We supply racks and cabling hardware to data rooms, and customers keep asking us for a tidy way to run patch cords beside patch panels and switches. We need a horizontal cable manager with a cover, one rack unit high.

1. **Volume and price:** 20,000 a year. It is a mid-priced product, so cost matters, but it must not feel flimsy.
2. **Rack:** EIA-310, 19 inch. The panel is 482.6 mm wide and the unit 44.45 mm high. Fixing centres are 465.1 x 31.75 mm, for M6, 10-32 or 12-24 screws. The opening between the posts is 450 mm. Closed, nothing may reach into the units above or below.
3. **Room and mass:** at most 120 mm in front of the posts, because of cabinet doors. At most 1.1 kg, so that one person can hold it while starting the screws.
4. **Cords:** 24 patch cords of 6 mm, some of 8 mm, weighing 25 N with their hanging lengths. They go in and out by hand, one at a time, along the whole width, and leave at either end. They stay in with the cover off. Bundles can be held with 4.8 mm cable ties.
5. **Edges** that cords turn over: radius 1 mm or more.
6. **Cover:** opens upward or downward by at least 120 degrees, without tools, and comes right off. An edge lets go at 10 to 35 N. Raised, it stays up by itself.
7. **Rough handling:** 50 N on the cover, inward or downward, and 30 N on any one cord support, with nothing breaking or coming off.
8. **Cooling air** must not pass through the unit from front to back.
9. **Fire and colour:** anything that can burn is rated UL 94 V-0. Black.
10. **Service:** removable from the aisle with its neighbours in place.

We have moulding, machining, sheet-metal, coating and assembly departments, and regular suppliers of extrusions, castings, springs, wire forms and fasteners.

## Design

## What has to fit in one unit

The unit gives 22.2 mm either side of its middle. Cords need a channel across the full width, with supports above and below it that let a cord through anywhere.

I give each row of supports 11 mm, from 21.3 to 10.3 mm off the middle. That leaves a channel 20.6 mm high and 92 mm deep. The screw bosses narrow it to 17 mm in the last 14 mm before the panel. It still holds about forty 6 mm cords, so 24 cords lie loosely and some can be 8 mm.

The loads that matter are:
- 30 N on one support: 2,550 N·mm at its root from the cross bar, 85 mm from the panel, and 2,910 from the very tip, 97 mm out
- 50 N pushed in at the middle of a panel that hangs on its ears
- 50 N on the cover's end, or downward on the cover

## Choices of layout

| Question | Option | Verdict |
|---|---|---|
| Cord supports | Steel fingers, 2 mm thick so that the edge can take a 1 mm radius, 8 mm wide, 97 mm long | Sideways stiffness 3 x 210,000 x 85 / 97³ = 59 N/mm. Springing one aside by 1.5 mm for an 8 mm cord takes 88 N. Loses |
| | One moulded duct with both rows | The retaining tips narrow the mouth to 9 mm, so a core for the 20.6 mm channel cannot come out forward. One broken finger scraps the duct. Loses |
| | Two equal moulded strips on a steel panel | One mould makes both rows, and a strip can be replaced. **Chosen** |
| Cover | Slides off sideways | Needs 483 mm free beside the rack. Loses |
| | Pinned along one edge | Opens one way only. Loses |
| | Snap hinges on both edges | Either edge is the hinge while the other is the latch. **Chosen** |

## Keeping cords in without a door

Each strip has ten fingers at 44.45 mm pitch. Near its tip each finger carries a round cross bar, 4.5 mm thick and 39.45 mm long, so neighbouring bars leave a 5 mm gap. A 6 mm cord springs two fingers apart by 0.5 mm each, an 8 mm cord by 1.5 mm. I estimate 7 N/mm sideways per finger, to be tested.

Flags on the tips leave a 9 mm mouth at the front, which keeps the bundle from sliding out. Five slots in each rail take cable ties. On a flat rail a tie 1.2 mm thick would stand about 0.3 mm into the next unit, so the rail's outer face is sunk 1 mm under it.

The fingers run level for about 42 mm and then slope toward the middle, which lets the open cover swing further back.

## Holding a 97 mm finger at its root

The finger is a U-section with 2.5 mm walls. Where the screw boss ends, 14 mm from the panel, 30 N on the cross bar gives 30 x 71 / 104 mm³ = 20 MPa, and on the tip 24. PC-ABS yields at about 55.

A screw in each root clamps the strip's flat back to the panel. From the screw to the panel's edge is 7.7 mm, so the screw pulls at least 2,910 / 7.7 = 380 N. As the pressure spreads inward from the edge, I expect about 700 N. The full thread is 7.7 mm long, and π x 3.5 x 7.7 x 25 MPa = 2,100 N.

Ten tabs on each strip rest on the panel's edge and set the strip's height while it is screwed. The panel is cut back there to 19.7 mm. On a full-height edge the tabs would reach 23.3 mm, into the next unit.

## Gauge of the steel

For the panel I take the ears as free to tip and give the strips no credit. At the screw holes nearest the middle, 30.4 mm of width is left, and 50 N gives 5,260 / 31.7 mm³ = 166 MPa. DC01 yields at about 200. A 2 mm panel would see 259 MPa, so it is 2.5 mm.

The closed cover rests on the flags after 0.5 mm. Pushed at its end it overhangs the last flag by 36 mm: 50 x 36 / 25.3 = 71 MPa. The open cover decides the gauge. Its end can stand 152 mm from the nearest hinge clip, where 31 mm of width is left. At 2 mm it yields at about 200 x 20.7 / 152 = 27 N, at 1.5 mm at only 15 N.

The two steel pieces weigh 0.65 kg. Making both 3 mm thick would add 0.21 kg and use up the mass margin.

## A hinge that is also a latch

Four clips sit on the cover, two on each edge. Each grips the ends of two neighbouring bars between a stiff outer jaw and an inner jaw on a 1.2 mm leaf. With all four engaged the cover cannot turn. Pull one edge and the other pair becomes the hinge; pull both and the cover comes off.

The inner jaw lifts about 1.9 mm at 11.5 mm from its leaf, which is some 5.3 mm long. The strain is 0.6 x 1.9 / (11.5 x 5.3) = 1.9 percent, which I accept for polycarbonate.

A bead along each bar lifts the jaws as the cover swings. Near the end of travel the jaws drop behind it, and that keeps a raised cover up. A 4.2 mm key in the 5 mm gap stops the cover from sliding sideways.

The clips are staggered by one pitch. Facing pairs would leave 24 mm of cover between the cut-outs instead of 31.

## Pieces and how they are made

| Piece | Count | Material | Process | What it asks of the shape |
|---|---|---|---|---|
| Back panel | 1 | DC01, 2.5 mm, black powder coat | Pierced, then blanked at a second station | Flat; burr to the rear, away from the strips |
| Finger strip | 2 | PC-ABS V0, black | Moulded, drawn across the fingers, with a slide for the back | Grooves open outward; 0.6 degree draft, none on the back |
| Cover | 1 | DC01, 2 mm, black textured powder coat | Pierced and blanked in one stroke | Rounded notches; windows clear of the edge |
| Hinge clip | 4 | PC V0, black | Moulded, drawn along the hinge axis | Jaws as a plain section |
| Screw | 20 | Steel, thread-forming, 3.5 x 13 | Bought | 2.8 mm pilot hole |

The panel needs two stations because its rack slots leave only 1.95 mm to the edge. In a compound die that would be the wall of the tool.

## Order of assembly

1. Lay a strip on the panel with its tabs on the edge, and drive ten screws from behind.
2. Turn the second strip over and fix it likewise.
3. Push two clips onto each edge of the cover until they click.
4. Press the cover onto the bars and try it both ways.

## Check against the brief

The hinge clip's grip, the cross bars and the open cover must still be settled before release, as said below. The model that follows does not have those changes yet.

- **Volume and price:** tooling suits 20,000 a year; not costed, which must be done before release. Whether it feels flimsy is to be judged on a sample.
- **Rack:** met. The panel is 43.65 mm high, the 8 mm slots pass all three screws, and everything behind the panel is within 408 mm.
- **Room and mass:** met, 105 of 120 mm in front of the posts and about 0.9 of 1.1 kg.
- **Cords:** room for 24 is met, and the slots pass the ties. These stay within the unit where they cross the sunk places: 21.3 - 1 + 1.2 = 21.5 mm, which leaves 0.7 mm to the unit's 22.2 for a tie that is thicker or bows. Their 25 N is met: even on two fingers alone it gives 12.5 x 71 / 104 = 9 MPa, low for a lasting load. Hand force and retention are to be tested.
- **Edges:** met on fingers and rails, 3 mm inside and 1.5 mm outside. Square rail ends, or tie notches through the rail's front, would put a bare edge under a cord that turns up or down there. So the rounding runs on around the rails' ends, and the tie slots lie behind the rail's front: a 6 mm cord at the very back of the channel bears on the rounding 5.2 mm from the panel, and the slots end at 5.0 mm. The rims of the places sunk for the ties are rounded to 10 mm. The flags' ends have 0.9 mm; cords brush these but do not turn over them.
- **Swing:** met, 144 degrees either way against 120.
- **Release force:** missed at high friction, and to be tested. I estimate 29 N, but 19 to 40 N across the likely range of friction, so a dry pair may exceed 35 N. Less grip alone is no cure, because it also weakens the hold on the raised cover and under both 50 N loads, where there is little to spare. The clips must be moulded in a V-0 polycarbonate with PTFE, which narrows the range of friction, and leaf and lip worked out anew for release and these three.
- **Raised cover:** to be tested. I expect under 2 N at its edge to bring it down.
- **50 N inward:** met on stress, for panel and closed cover. To be tested: a push at the cover's very end tips it about the last flag and pulls the nearest clips outward, which may unlatch one at low friction.
- **50 N downward:** to be tested. With the clip's present grip I expect the cover to hold, with little to spare at low friction. It may sink 4.3 mm where the pads have 3.0 mm to the next unit.
- **30 N on a finger:** met on strength at the finger's root, 24 MPa against 55 with the load at the tip. At the very end of a cross bar it is to be tested: 30 x 16 / 8.9 mm³ = 54 MPa, almost at yield. The bar must become 5 mm thick, for 30 x 16 / 12.3 = 39 MPa, and the clip's jaws must be opened to suit. The finger's knee may dip 0.3 mm into the next unit, and about 1 mm on a middle finger. Question to the buyer: may cover and fingers dip into the next unit while such loads last?
- **Air:** met. The panel is closed, with gaps under 1 mm to the unit's limits.
- **Fire and colour:** fire is met with grades rated V-0 at the thinnest walls, 1.2 mm in the clip and 1.5 mm in the strip. Colour is met but for the screws: the panel, the cover and the plastics are black. A near-black textured coat would miss the brief, so the cover's is ordered in black. The screws have no finish set yet and must be ordered in black too.
- **Service:** met. Take off the cover, lift out the cords, undo four rack screws and pull the unit forward.

The weak spot still open is the open cover: forced at its very end, it bends from about 27 N, short of the brief's 50. A 3 mm cover would take 200 x 46.5 / 152 = 61 N and add 0.14 kg. It must come, with the clips widened to suit, unless the buyer answers that the 50 N are meant for the closed cover only. Springy fingers and a cover that comes off by hand also cost some stiffness under rough handling.

design.py (build123d, millimetres) builds the pieces and their assembly, and ends with product, the parts list, where each made piece names the folder of its shop programs. Its other words: bodies: what moves as one, the first standing still; joins: how the copies of a body hold; joints: a tree, each at 0 in the pose drawn; holds_by: the pair that keeps a setting, or hand, or load; stops: copies that meet at the end of a range; followers: pushed along until they touch; order: each copy with the way it comes from, and how far; show: about six seconds of the product at work; stands: false if it is held, hung or bolted down; mounted: what a wall, door or bench holds; limbs: a latch, tab or flap that bends as part of its piece; carries: the load of its use; yearly: how many are made in a year; spec: the ratings, loads, sizes and flows of such a product; tools: tool points with their payload.

FILE: design.py
"""1U horizontal cable manager: two moulded finger strips screwed to a steel panel, and a cover on snap hinges."""
from math import acos, atan2, cos, degrees, floor, hypot, radians, sin, tan

from build123d import *


# Heights are from the middle of the unit; the panel's face is y = 0.
# Rack face: EIA-310, 19 inch, 1U; the slots take M6, 10-32 or 12-24 screws
WIDTH, HEIGHT, DEPTH = 482.6, 43.65, 110
RACK_X, RACK_Z = 465.1, 31.75
SLOT_L, SLOT_W = 10.5, 8

# Steel pieces
PANEL_T, COVER_T = 2.5, 2  # gauges
PUNCH_R, NOTCH_R = 1.25, 0.8
COAT = 0.1  # room for the powder coat
WAIST_L, HOLE_D = 415, 4.5  # the panel's waist, on whose edges the tabs lie, and its screw holes
COVER_H, COVER_R, COVER_Y = 38, 5, -98
NOTCH_W, NOTCH_D = 20.4, 3  # under the clips, which they locate
WINDOW_W, WINDOW_H, WINDOW_Z = 10, 4, 4.5  # under the clips, for their barbs

# Finger strip
FINGERS, PITCH = 10, 44.45
STRIP_L, STRIP_TOP = 442, 21.3
RAIL_H, RAIL_D = 11, 7.7
SKIRT_T, SKIRT_EDGE = 3, 1
ROOT_W, TIP_W = 10, 7
ROOT_R, RIM_R, CORD_R, NOSE_R, BLEND_R = 3, 1.5, 3, 3.2, 1
KNEE_Y, KNEE_R = -46, 60
RIB_Y, RIB_T = -21, 1.5
TIE_W, TIE_H, TIE_GAP = 13, 4.5, 2  # slots for cable ties, just in front of the skirt
SINK_W, SINK_D, SINK_RUN, SINK_R = 9, 1, 4, 10  # where a tie crosses the rail's outer face
TAB_W, TAB_T, TAB_L, TAB_OFFSET = 17, 1.5, 7.5, 17.5
WALL, GROOVE_R, FLOOR_R, DRAFT = 2.5, 0.8, 0.6, 0.6  # coring and draft
BAR_D, BAR_Y, BAR_Z, ENTRY = 4.5, -85, 14, 5  # pivot bar on each finger, and the cords' entry between two bars
CAM_H, CAM_R, CAM_ANGLE = 0.7, 0.75, 13  # bead along the bar's front, behind which the open cover clicks
FLAG_W, FLAG_T, FLAG_Z, REST_GAP = 10, 2.5, 4.5, 0.5  # flag on each finger tip, just behind the cover
FLAG_R, FLAG_EDGE = 1.1, 0.9
SCREW_D, SCREW_L, SCREW_Z = 3.5, 13, 12  # a thread-forming screw from behind into each finger's root
HEAD_D, HEAD_H, POINT_D, POINT_L, CROSS_L, CROSS_W = 6.6, 2.9, 0.7, 2.8, 3.8, 0.9
BOSS_D, PILOT_D, PILOT_L = 7, 2.8, 11.5  # its boss

# Hinge clip
CLIP_X = [-3 * PITCH, 2 * PITCH]  # on the upper edge; the lower edge is the same, turned over
PAD_W, PAD_H, PAD_T = 22, 19, 2.5
PAD_R, PAD_ARCH, PAD_EDGE, PAD_PROUD = 2.5, 0.5, 1, 0.2
CLIP_W, CLIP_WALL, CLIP_R = 20, 2, 0.6  # behind the cover
BRIDGE_CHAMFER = 1  # under the bridge's ends, in the cover's notch
LEG_LEAN, BARB, BARB_L, BARB_PLAY = 0.25, 1, 3, 0.25  # on the bare cover; the leg's foot pinches the coated one
JAW_L, JAW_SLOPE = 7, 4.5  # stiff outer jaw
SPRING_W, SPRING_T, SPRING_Y, JAW_Z = 15, 1.2, -9.5, -3.1  # inner jaw on a leaf spring
LIP_ANGLE, LIP_L, PRELOAD = 50, 1.3, 0.2  # its catch, drawn free, into the bar
HEEL_ANGLE, HEEL_DROP = 35, 0.6  # shallow slope just below where the bar bears, on which the cam lifts the jaw
CREST_ANGLE, CREST_L, RAMP_ANGLE, RAMP_L = 3, 1.5, 35, 4.5  # its lead-in
KEY_W, KEY_H, KEY_Z, KEY_L, KEY_NOSE = 4.2, 2.5, 0.7, 10, 4  # key between the bars

MID = HEIGHT / 2
WAIST_Z = STRIP_TOP - TAB_T - COAT
RAIL_UNDER = STRIP_TOP - RAIL_H
FINGER_X = [(i - (FINGERS - 1) / 2) * PITCH for i in range(FINGERS)]
BAY_X = [x + PITCH / 2 for x in FINGER_X[:-1]]
TIE_X = BAY_X[::2]
TAB_X = [x + side * TAB_OFFSET for x in TIE_X for side in (-1, 1)]
SCREW_AT = [(x, side * SCREW_Z) for side in (1, -1) for x in FINGER_X]
BAR_R = BAR_D / 2
CAM_AT = Vector(CAM_R - BAR_R - CAM_H, 0).rotate(Axis.Z, CAM_ANGLE)
NOSE_Y, NOSE_TOP = COVER_Y + REST_GAP + FLAG_T / 2, BAR_Z + RIM_R
SLOPE = atan2(STRIP_TOP - NOSE_TOP, KNEE_Y - BAR_Y)
CLIP_AT = sorted([(side * x, side) for x in CLIP_X for side in (1, -1)], key=lambda at: (-at[1], at[0]))

# The clip's sizes from its pivot
LEG_Y = COVER_Y - BAR_Y
PAD_Y, ROOT_Y = LEG_Y - COVER_T, LEG_Y + LEG_LEAN + CLIP_WALL
CLIP_TOP = COVER_H / 2 - BAR_Z
CLIP_FOOT = CLIP_TOP + PAD_PROUD - PAD_H
CATCH_Z = WINDOW_Z + WINDOW_H / 2 - BAR_Z - BARB_PLAY

# The open cover's edge meets the sloping fingers, past dead centre and past the cam
OPEN = floor(degrees(atan2(-LEG_Y, CLIP_TOP) + acos(RIM_R / hypot(LEG_Y, CLIP_TOP)) - SLOPE))


def make_back_panel():
    with BuildPart() as panel:
        with BuildSketch(Plane.XZ) as face:
            RectangleRounded(WIDTH, HEIGHT, PUNCH_R)
            with GridLocations(0, HEIGHT, 1, 2):
                RectangleRounded(WAIST_L, 2 * (MID - WAIST_Z), PUNCH_R, mode=Mode.SUBTRACT)
            fillet([v for v in face.vertices() if abs(v.Y) > MID - COAT and abs(v.X) < STRIP_L / 2], NOTCH_R)
            with Locations(SCREW_AT):
                Circle(HOLE_D / 2, mode=Mode.SUBTRACT)
            with GridLocations(RACK_X, RACK_Z, 2, 2):
                SlotOverall(SLOT_L, SLOT_W, mode=Mode.SUBTRACT)
        extrude(amount=-PANEL_T)
    return panel.part


def drafted(plan, depth):
    """A body of that plan which hangs from the strip's top and narrows downward."""
    with BuildPart() as body:
        extrude(plan, amount=depth, dir=(0, 0, 1), taper=DRAFT)
        mirror(about=Plane.XY.offset(STRIP_TOP / 2), mode=Mode.REPLACE)
    return body.part


def finger_plan(inset, y0, y1):
    """Corners of a finger's taper between y0 and y1, drawn in by inset."""
    w0, w1 = ((ROOT_W + (TIP_W - ROOT_W) * (y + RAIL_D) / (NOSE_Y + RAIL_D)) / 2 - inset for y in (y0, y1))
    return [(-w0, y0), (-w1, y1), (w1, y1), (w0, y0)]


def finger_side(drop, y0, y1):
    """All that lies above the fingers' outer face, lowered by drop, from y0 to y1: level to the knee, sloping to the bar, level again."""
    knee, dip = (KNEE_Y, STRIP_TOP - drop), (BAR_Y, NOSE_TOP - drop)
    with BuildSketch(Plane.YZ) as side:
        Polygon((y1, knee[1]), (y1, HEIGHT), (y0, HEIGHT), (y0, dip[1]), dip, knee, align=None)
        fillet(side.vertices().sort_by_distance(knee)[0], KNEE_R - drop)
        fillet(side.vertices().sort_by_distance(dip)[0], RAIL_H + drop)
    return side.sketch


def screw_bosses():
    """A round-ended boss in the root of each finger."""
    with BuildPart() as boss:
        with BuildSketch(Plane.XZ):
            Circle(BOSS_D / 2)
        extrude(amount=PILOT_L + WALL)
        fillet(boss.edges().sort_by(Axis.Y)[0], CORD_R)
    return [Pos(x, 0, SCREW_Z) * boss.part for x in FINGER_X]


def strip_grooves():
    """The coring of fingers and rail, open to the outside, with a screw boss and two cross ribs in each finger."""
    end_l, bosses = STRIP_L / 2 - WALL - FINGER_X[-1] - ROOT_W / 2, screw_bosses()
    with BuildPart() as grooves:
        with BuildSketch(mode=Mode.PRIVATE) as plan:
            with Locations([(x, 0) for x in FINGER_X]):
                for y0, y1 in ((-RAIL_D, RIB_Y + RIB_T / 2), (RIB_Y - RIB_T / 2, BAR_Y + WALL / 2), (BAR_Y - WALL / 2, NOSE_Y + WALL)):
                    Polygon(*finger_plan(WALL, y0, y1), align=None)
            with Locations((0, -RAIL_D / 2)):
                with GridLocations(PITCH, 0, FINGERS, 1):
                    Rectangle(ROOT_W - 2 * WALL, RAIL_D - 2 * WALL)
                with GridLocations(PITCH, 0, len(BAY_X), 1):
                    Rectangle(PITCH - ROOT_W, RAIL_D - 2 * WALL)
                with GridLocations(STRIP_L - 2 * WALL - end_l, 0, 2, 1):
                    Rectangle(end_l, RAIL_D - 2 * WALL)
            fillet(plan.vertices(), GROOVE_R)
        add(drafted(plan.sketch, RAIL_H - WALL))
        fillet(grooves.edges().group_by(Axis.Z)[0], FLOOR_R)
        add(bosses, mode=Mode.SUBTRACT)
    return grooves.part


def pivot_bar():
    """A round bar with domed ends, and a bead along its front as the cam."""
    with BuildPart() as cam:
        Cylinder(CAM_R, PITCH - ENTRY - 2 * RIM_R - CAM_R / 3, rotation=(0, 90, 0))
        chamfer(cam.edges().filter_by(GeomType.CIRCLE), CAM_R / 2)
    with BuildPart() as bar:
        Cylinder(BAR_R, PITCH - ENTRY, rotation=(0, 90, 0))
        fillet(bar.edges().filter_by(GeomType.CIRCLE), RIM_R)
        with Locations((0, CAM_AT.X, CAM_AT.Y)):
            add(cam.part)
    return bar.part


def tie_sink():
    """What is cut from the rail's outer face under a cable tie, with rounded rims for the cords."""
    flat, rim, end = (SINK_W / 2 + n * SINK_RUN for n in (0, 1, 2))
    with BuildPart() as sink:
        with BuildSketch(Plane.XZ.offset(SKIRT_T + TIE_GAP / 2)) as side:
            Polygon((-end, 0), (-rim, 0), (-flat, -SINK_D), (flat, -SINK_D), (rim, 0), (end, 0), (end, RAIL_H), (-end, RAIL_H), align=None)
            fillet(side.vertices().sort_by(Axis.X)[2:-2], SINK_R)
        extrude(amount=RAIL_D)
    return sink.part


def edges_along(part, y):
    """The edges that run along the strip near y."""
    return part.edges().filter_by(Axis.X).filter_by_position(Axis.Y, y - 0.2, y + 0.2)


def make_finger_strip():
    above, grooves, bosses, bar = finger_side(0, 2 * BAR_Y, 2 * RAIL_D), strip_grooves(), screw_bosses(), pivot_bar()
    sink = tie_sink()
    with BuildPart() as flag:
        for end in (NOSE_TOP + BLEND_R, FLAG_Z):
            with BuildSketch(Plane.XY.offset(BAR_Z)):
                RectangleRounded(FLAG_W, FLAG_T, FLAG_R)
            extrude(amount=end - BAR_Z, taper=DRAFT)
        fillet([edge for level in (0, -1) for edge in flag.edges().group_by(Axis.Z)[level]], FLAG_EDGE)
    with BuildPart() as strip:
        # Comb of rail and fingers, rounded all along for the cords
        with BuildSketch(mode=Mode.PRIVATE) as plan:
            Rectangle(STRIP_L, 2 * RAIL_D)
            with Locations([(x, 0) for x in FINGER_X]):
                Polygon(*finger_plan(0, -RAIL_D, NOSE_Y - TIP_W), align=None)
            fillet(plan.vertices().group_by(Axis.Y)[1].sort_by(Axis.X)[1:-1], ROOT_R)
            fillet(plan.vertices().group_by(Axis.Y)[0], NOSE_R)
            fillet([plan.vertices().sort_by_distance((side * STRIP_L / 2, -RAIL_D))[0] for side in (1, -1)], NOSE_R)
        add(drafted(plan.sketch, RAIL_H))
        extrude(above, amount=STRIP_L, both=True, mode=Mode.SUBTRACT)
        with Locations([(x, 0, STRIP_TOP) for x in TIE_X]):
            add(sink, mode=Mode.SUBTRACT)
        fillet(edges_along(strip, -RAIL_D).group_by(Axis.Z)[-1], RIM_R)
        fillet(edges_along(strip, -RAIL_D).group_by(Axis.Z)[0], CORD_R)
        # Tie slots: behind the rail's rounded front, and open into its groove
        with BuildSketch(Plane.XY.offset(RAIL_UNDER - TIE_H)):
            with Locations([(x, 0) for x in TIE_X]):
                Rectangle(TIE_W, 2 * (SKIRT_T + TIE_GAP))
        extrude(amount=2 * TIE_H, taper=DRAFT, mode=Mode.SUBTRACT)
        # Skirt, which stops short of the rail's rounded ends
        with BuildSketch(mode=Mode.PRIVATE) as skirt:
            RectangleRounded(STRIP_L - 4 * CORD_R, 2 * SKIRT_T, RIM_R)
        add(drafted(skirt.sketch, STRIP_TOP - SKIRT_EDGE))
        fillet(edges_along(strip, -SKIRT_T).filter_by_position(Axis.Z, RAIL_UNDER - 1, RAIL_UNDER + 1), BLEND_R)
        # The back has no draft and bears flat on the panel; the fingers end in their flags
        split(bisect_by=Plane.XZ)
        split(bisect_by=Plane.XZ.offset(-NOSE_Y), keep=Keep.BOTTOM)
        # Pivot bars: they overhang the bays, and a cord springs two fingers apart to pass
        with Locations([(x, BAR_Y, BAR_Z) for x in FINGER_X]):
            add(bar)
        # Flags: they keep the bundle in the open channel, and the shut cover rests on them when it is pushed
        with Locations([(x, NOSE_Y) for x in FINGER_X]):
            add(flag.part)
        # Screw bosses, coring and pilot holes
        add(bosses)
        add(grooves, mode=Mode.SUBTRACT)
        with BuildSketch(Plane.XZ):
            with Locations([(x, SCREW_Z) for x in FINGER_X]):
                Circle(PILOT_D / 2)
        extrude(amount=PILOT_L, taper=DRAFT, mode=Mode.SUBTRACT)
        # Tabs that lie on the panel's edge and set the strip's height
        with BuildSketch(Plane.XZ):
            with Locations([(x, STRIP_TOP - TAB_T / 2) for x in TAB_X]):
                RectangleRounded(TAB_W, TAB_T, TAB_T / 3)
        extrude(amount=-TAB_L, taper=DRAFT)
    return strip.part


def make_screw():
    """Bought: a pan head screw for plastics, with a cross recess."""
    with BuildPart() as screw:
        with BuildSketch(Plane.XZ) as half:
            Polygon((0, -SCREW_L), (POINT_D / 2, -SCREW_L), (SCREW_D / 2, POINT_L - SCREW_L), (SCREW_D / 2, 0),
                    (HEAD_D / 2, 0), (HEAD_D / 2, HEAD_H), (0, HEAD_H), align=None)
            fillet(half.vertices().sort_by_distance((HEAD_D / 2, HEAD_H))[0], HEAD_H / 2)
        revolve(axis=Axis.Z)
        with BuildSketch(Plane.XY.offset(HEAD_H)):
            Rectangle(CROSS_L, CROSS_W)
            Rectangle(CROSS_W, CROSS_L)
        extrude(amount=-2 * CROSS_W, mode=Mode.SUBTRACT)
    return screw.part


def make_cover():
    with BuildPart() as cover:
        with BuildSketch(Plane.XZ) as face:
            RectangleRounded(WIDTH, COVER_H, COVER_R)
            # A notch and a window under each clip
            with Locations([(x, side * COVER_H / 2) for x, side in CLIP_AT]):
                RectangleRounded(NOTCH_W, 2 * NOTCH_D, COVER_T / 2, mode=Mode.SUBTRACT)
            with Locations([(x, side * WINDOW_Z) for x, side in CLIP_AT]):
                RectangleRounded(WINDOW_W, WINDOW_H, COVER_T / 2, mode=Mode.SUBTRACT)
            fillet([v for v in face.vertices() if abs(v.Y) > COVER_H / 2 - COAT and abs(v.X) < STRIP_L / 2], NOTCH_R)
        extrude(amount=COVER_T)
    return cover.part


def clip_pad():
    """The clip's pad on the cover's face; its back leans away from the middle for draft."""
    top, lean = CLIP_TOP + PAD_PROUD, PAD_W * tan(radians(DRAFT))
    with BuildPart() as pad:
        with BuildSketch(Plane.XZ.offset(-PAD_Y)) as outline:
            with BuildLine():
                end = SagittaArc((-PAD_W / 2, CLIP_FOOT + PAD_ARCH), (PAD_W / 2, CLIP_FOOT + PAD_ARCH), -PAD_ARCH)
                Polyline(end @ 1, (PAD_W / 2, top), (-PAD_W / 2, top), end @ 0)
            make_face()
            fillet(outline.vertices().group_by(Axis.Y)[0], PAD_R)
        extrude(amount=PAD_T)
        fillet(pad.edges().group_by(Axis.Y)[0], PAD_EDGE)
        with BuildSketch():
            Polygon((0, PAD_Y), (PAD_W, PAD_Y - lean), (PAD_W, 0), (-PAD_W, 0), (-PAD_W, PAD_Y - lean), align=None)
        extrude(amount=PAD_H, both=True, mode=Mode.SUBTRACT)
    return pad.part


def heading(length, angle):
    """A step in a section, rearward and rising at that angle."""
    return Vector(length, 0).rotate(Axis.Z, angle)


def rounded_section(*corners):
    """A section across the hinge axis, from each corner's y, z and radius."""
    with BuildSketch(Plane.YZ) as section:
        Polygon(*[corner[:2] for corner in corners], align=None)
        for y, z, radius in corners:
            if radius:
                fillet(section.vertices().sort_by_distance((y, z))[0], radius)
    return section.sketch


def inner_jaw():
    """Section of the jaw that hangs on a leaf spring; the clip's leg stops it before it is overstrained."""
    back, belly, flare = SPRING_Y + SPRING_T, JAW_Z - CLIP_WALL, CLIP_R / 2
    lip = heading(BAR_R, LIP_ANGLE - 90) + heading(LIP_L, LIP_ANGLE) + (0, PRELOAD)
    heel = lip - heading(LIP_L + HEEL_DROP, LIP_ANGLE)
    foot = heel - heading((heel.Y - JAW_Z) / sin(radians(HEEL_ANGLE)), HEEL_ANGLE)
    crest = lip + heading(CREST_L, -CREST_ANGLE)
    ramp = crest + heading(RAMP_L, -RAMP_ANGLE)
    tip, hollow = ramp + heading(SPRING_T, -90 - RAMP_ANGLE), crest + heading(CLIP_WALL, -90 - RAMP_ANGLE / 2)
    return rounded_section(
        # Spring, flared at its root
        (back, JAW_Z, CLIP_R), (back, BAR_R - flare, BLEND_R), (back + CLIP_R, BAR_R + flare, 0),
        (SPRING_Y - CLIP_R, BAR_R + flare, 0), (SPRING_Y, BAR_R - flare, BLEND_R), (SPRING_Y, belly, CLIP_R),
        # Back of the jaw
        (foot.X + CLIP_WALL / 2, belly, CLIP_WALL), (hollow.X, hollow.Y, BLEND_R), (tip.X, tip.Y, CLIP_R / 2),
        # A ramp that leads the bar in, a steep lip that presses it into its seat, and a shallow heel for the cam
        (ramp.X, ramp.Y, CLIP_R), (crest.X, crest.Y, BLEND_R), (lip.X, lip.Y, CLIP_R), (heel.X, heel.Y, BLEND_R), (foot.X, foot.Y, BLEND_R))


def make_hinge_clip():
    front, under, seat = PAD_Y - PAD_T / 3, CLIP_TOP - NOTCH_D + COAT, -BAR_R / sin(radians(LIP_ANGLE))
    pad, jaw, body = clip_pad(), inner_jaw(), rounded_section(
        # Bridge in the cover's notch, and the leg behind the cover
        (front, CLIP_TOP, 0), (front, under, 0), (LEG_Y + LEG_LEAN, under, CLIP_R / 2), (LEG_Y, CLIP_FOOT, CLIP_R),
        (ROOT_Y, CLIP_FOOT, CLIP_R / 2), (ROOT_Y, BAR_R, CLIP_R),
        # Stiff outer jaw, with the seat opposite the lip
        (seat - CLIP_WALL, BAR_R, BLEND_R), (seat - CLIP_WALL, 0, CLIP_R), (seat, 0, CLIP_R), (-BAR_R * tan(radians(LIP_ANGLE / 2)), BAR_R, BLEND_R),
        (JAW_L, BAR_R, CLIP_R), (JAW_L, CLIP_TOP - (JAW_L - ROOT_Y) * tan(radians(JAW_SLOPE)), CLIP_R / 2), (ROOT_Y, CLIP_TOP, 0))
    with BuildPart() as clip:
        extrude(body, amount=CLIP_W / 2, taper=DRAFT, both=True)
        # Chamfers that clear the notch's round corners, so that the bridge seats on its floor
        with BuildSketch(Plane.XZ.offset(-LEG_Y - LEG_LEAN)):
            with Locations([(side * CLIP_W / 2, under - BRIDGE_CHAMFER) for side in (1, -1)]):
                RegularPolygon(2 * BRIDGE_CHAMFER, 4)
        extrude(amount=COVER_T + PAD_T, mode=Mode.SUBTRACT)
        extrude(jaw, amount=SPRING_W / 2, taper=DRAFT, both=True)
        # Key that stands between two bars; its pointed nose finds the gap before the jaws touch
        with BuildSketch(Plane.XY.offset(KEY_Z)):
            Polygon((0, seat), (KEY_W / 2, seat), (KEY_W / 2, KEY_L - KEY_NOSE), (CLIP_R / 2, KEY_L), (0, KEY_L), align=None)
            mirror(about=Plane.YZ)
        extrude(amount=KEY_H)
        # Barb on the pad's back that catches in the cover's window; a load on the jaws presses it in
        with BuildSketch(Plane.YZ):
            tip, root = PAD_Y + BARB, PAD_Y - COAT
            Polygon((root, CATCH_Z), (root, CATCH_Z - BARB_L), (tip, CATCH_Z - BARB / 2), (tip, CATCH_Z), align=None)
        extrude(amount=(WINDOW_W - COVER_T) / 2, taper=DRAFT, both=True)
        add(pad)
    return clip.part


if __name__ == "__main__":
    panel, strip, cover, clip, screw = make_back_panel(), make_finger_strip(), make_cover(), make_hinge_clip(), make_screw()
    assembly = Compound(children=[
        Location((0, 0, MID)) * panel,  # Back panel-1
        Location((0, 0, MID)) * strip,  # Finger strip-1
        Location((0, 0, MID), (0, 180, 0)) * strip,  # Finger strip-2
        Location((0, COVER_Y, MID)) * cover,  # Cover-1
        *[Location((x, BAR_Y, MID + side * BAR_Z), (0, 90 - 90 * side, 0)) * clip for x, side in CLIP_AT],  # Hinge clip
        *[Location((x, PANEL_T, MID + z), (-90, 0, 0)) * screw for x, z in SCREW_AT],  # Screw
    ])

CLIPS = [f"Hinge clip-{n}" for n in (1, 2, 3, 4)]
SCREWS = [f"Screw-{n + 1}" for n in range(len(SCREW_AT))]
FLEX_Y, FLEX_Z = SPRING_Y + SPRING_T / 2, -COAT

product = {
    "name": "1U horizontal cable manager with cover",
    "yearly": 20000,

    # The paint on the two steel pieces is a powder coat, textured on the cover
    "pieces": {
        "Back panel": {"folder": "back_panel", "material": "steel DC01", "finish": "black paint"},
        "Finger strip": {"folder": "finger_strip", "material": "PC-ABS V0", "finish": "black plastic"},
        "Cover": {"folder": "cover", "material": "steel DC01", "finish": "black paint"},
        "Hinge clip": {"folder": "hinge_clip", "material": "PC V0", "finish": "black plastic"},
        "Screw": {"bought": f"TAPPING {SCREW_D}x{SCREW_L}"},
    },
    "bodies": {"frame": ["Back panel-1", "Finger strip-1", "Finger strip-2", *SCREWS], "cover": ["Cover-1", *CLIPS]},
    "joins": [[name, "Cover-1", "snap"] for name in CLIPS],
    # Either pair of clips is the hinge while the other is the latch: the cover swings as far up as down, and pulls right off.
    "joints": [{"name": "cover", "type": "hinge", "on": "frame", "moves": "cover", "at": [0, BAR_Y, MID - BAR_Z], "axis": [1, 0, 0],
                "range": [0, OPEN], "holds_by": ["jaw 1", "Finger strip-1"]}],
    "stops": [{"joint": "cover", "at": 0, "between": ["Hinge clip-1", "Finger strip-1"]},
              {"joint": "cover", "at": OPEN, "between": ["Cover-1", "Finger strip-2"]}],
    "limbs": [{"name": f"jaw {n}", "of": f"Hinge clip-{n}", "box": [[-PAD_W / 2, SPRING_Y - CLIP_R, -2 * BAR_D], [PAD_W / 2, KEY_L, FLEX_Z]],
               "at": [x, BAR_Y + FLEX_Y, MID + side * (BAR_Z + FLEX_Z)], "axis": [-side, 0, 0], "range": [0, 10]}
              for n, (x, side) in enumerate(CLIP_AT, 1)],
    "followers": [{"joint": f"jaw {n}", "between": [f"jaw {n}", f"Finger strip-{1 if side > 0 else 2}"], "toward": -1}
                  for n, (x, side) in enumerate(CLIP_AT, 1)],

    "order": [
        {"put": ["Back panel-1"]},
        {"put": ["Finger strip-1"], "from": [0, -1, 0], "travel": 20},
        {"put": SCREWS[:FINGERS], "from": [0, 1, 0], "travel": 20},
        {"put": ["Finger strip-2"], "from": [0, -1, 0], "travel": 20},
        {"put": SCREWS[FINGERS:], "from": [0, 1, 0], "travel": 20},
        {"group": "cover", "steps": [
            {"put": ["Cover-1"]},
            {"put": CLIPS[:2], "from": [0, 0, 1], "travel": 25},
            {"put": CLIPS[2:], "from": [0, 0, -1], "travel": 25}]},
        {"put": ["@cover"], "from": [0, -1, 0], "travel": 25},
    ],
    "show": [{"move": {"cover": OPEN}, "seconds": 2.5}, {"move": {"cover": OPEN}, "seconds": 1}, {"move": {"cover": 0}, "seconds": 2.5}],
    "carries": [{"on": ["Finger strip-2"], "newtons": 25}],
    "stands": False,
    "mounted": ["Back panel-1"],
    "spec": {"size": [WIDTH, DEPTH, HEIGHT], "grams": 890, "mates": [["Back panel-1", "rack 19 1U"]],
             "loads": [{"on": "Cover-1", "newtons": 50, "way": [0, 1, 0]}, {"on": "Cover-1", "newtons": 50, "way": [0, 0, -1]},
                       {"on": "Finger strip-2", "newtons": 30, "way": [0, 0, -1], "at": [FINGER_X[-1], BAR_Y, MID - BAR_Z]}],
             # The cover comes off first; then the installer's four rack screws, which are no pieces, are undone
             "swap": {"pull": [0, -1, 0], "grip": "Finger strip-1", "tools": True}},
}
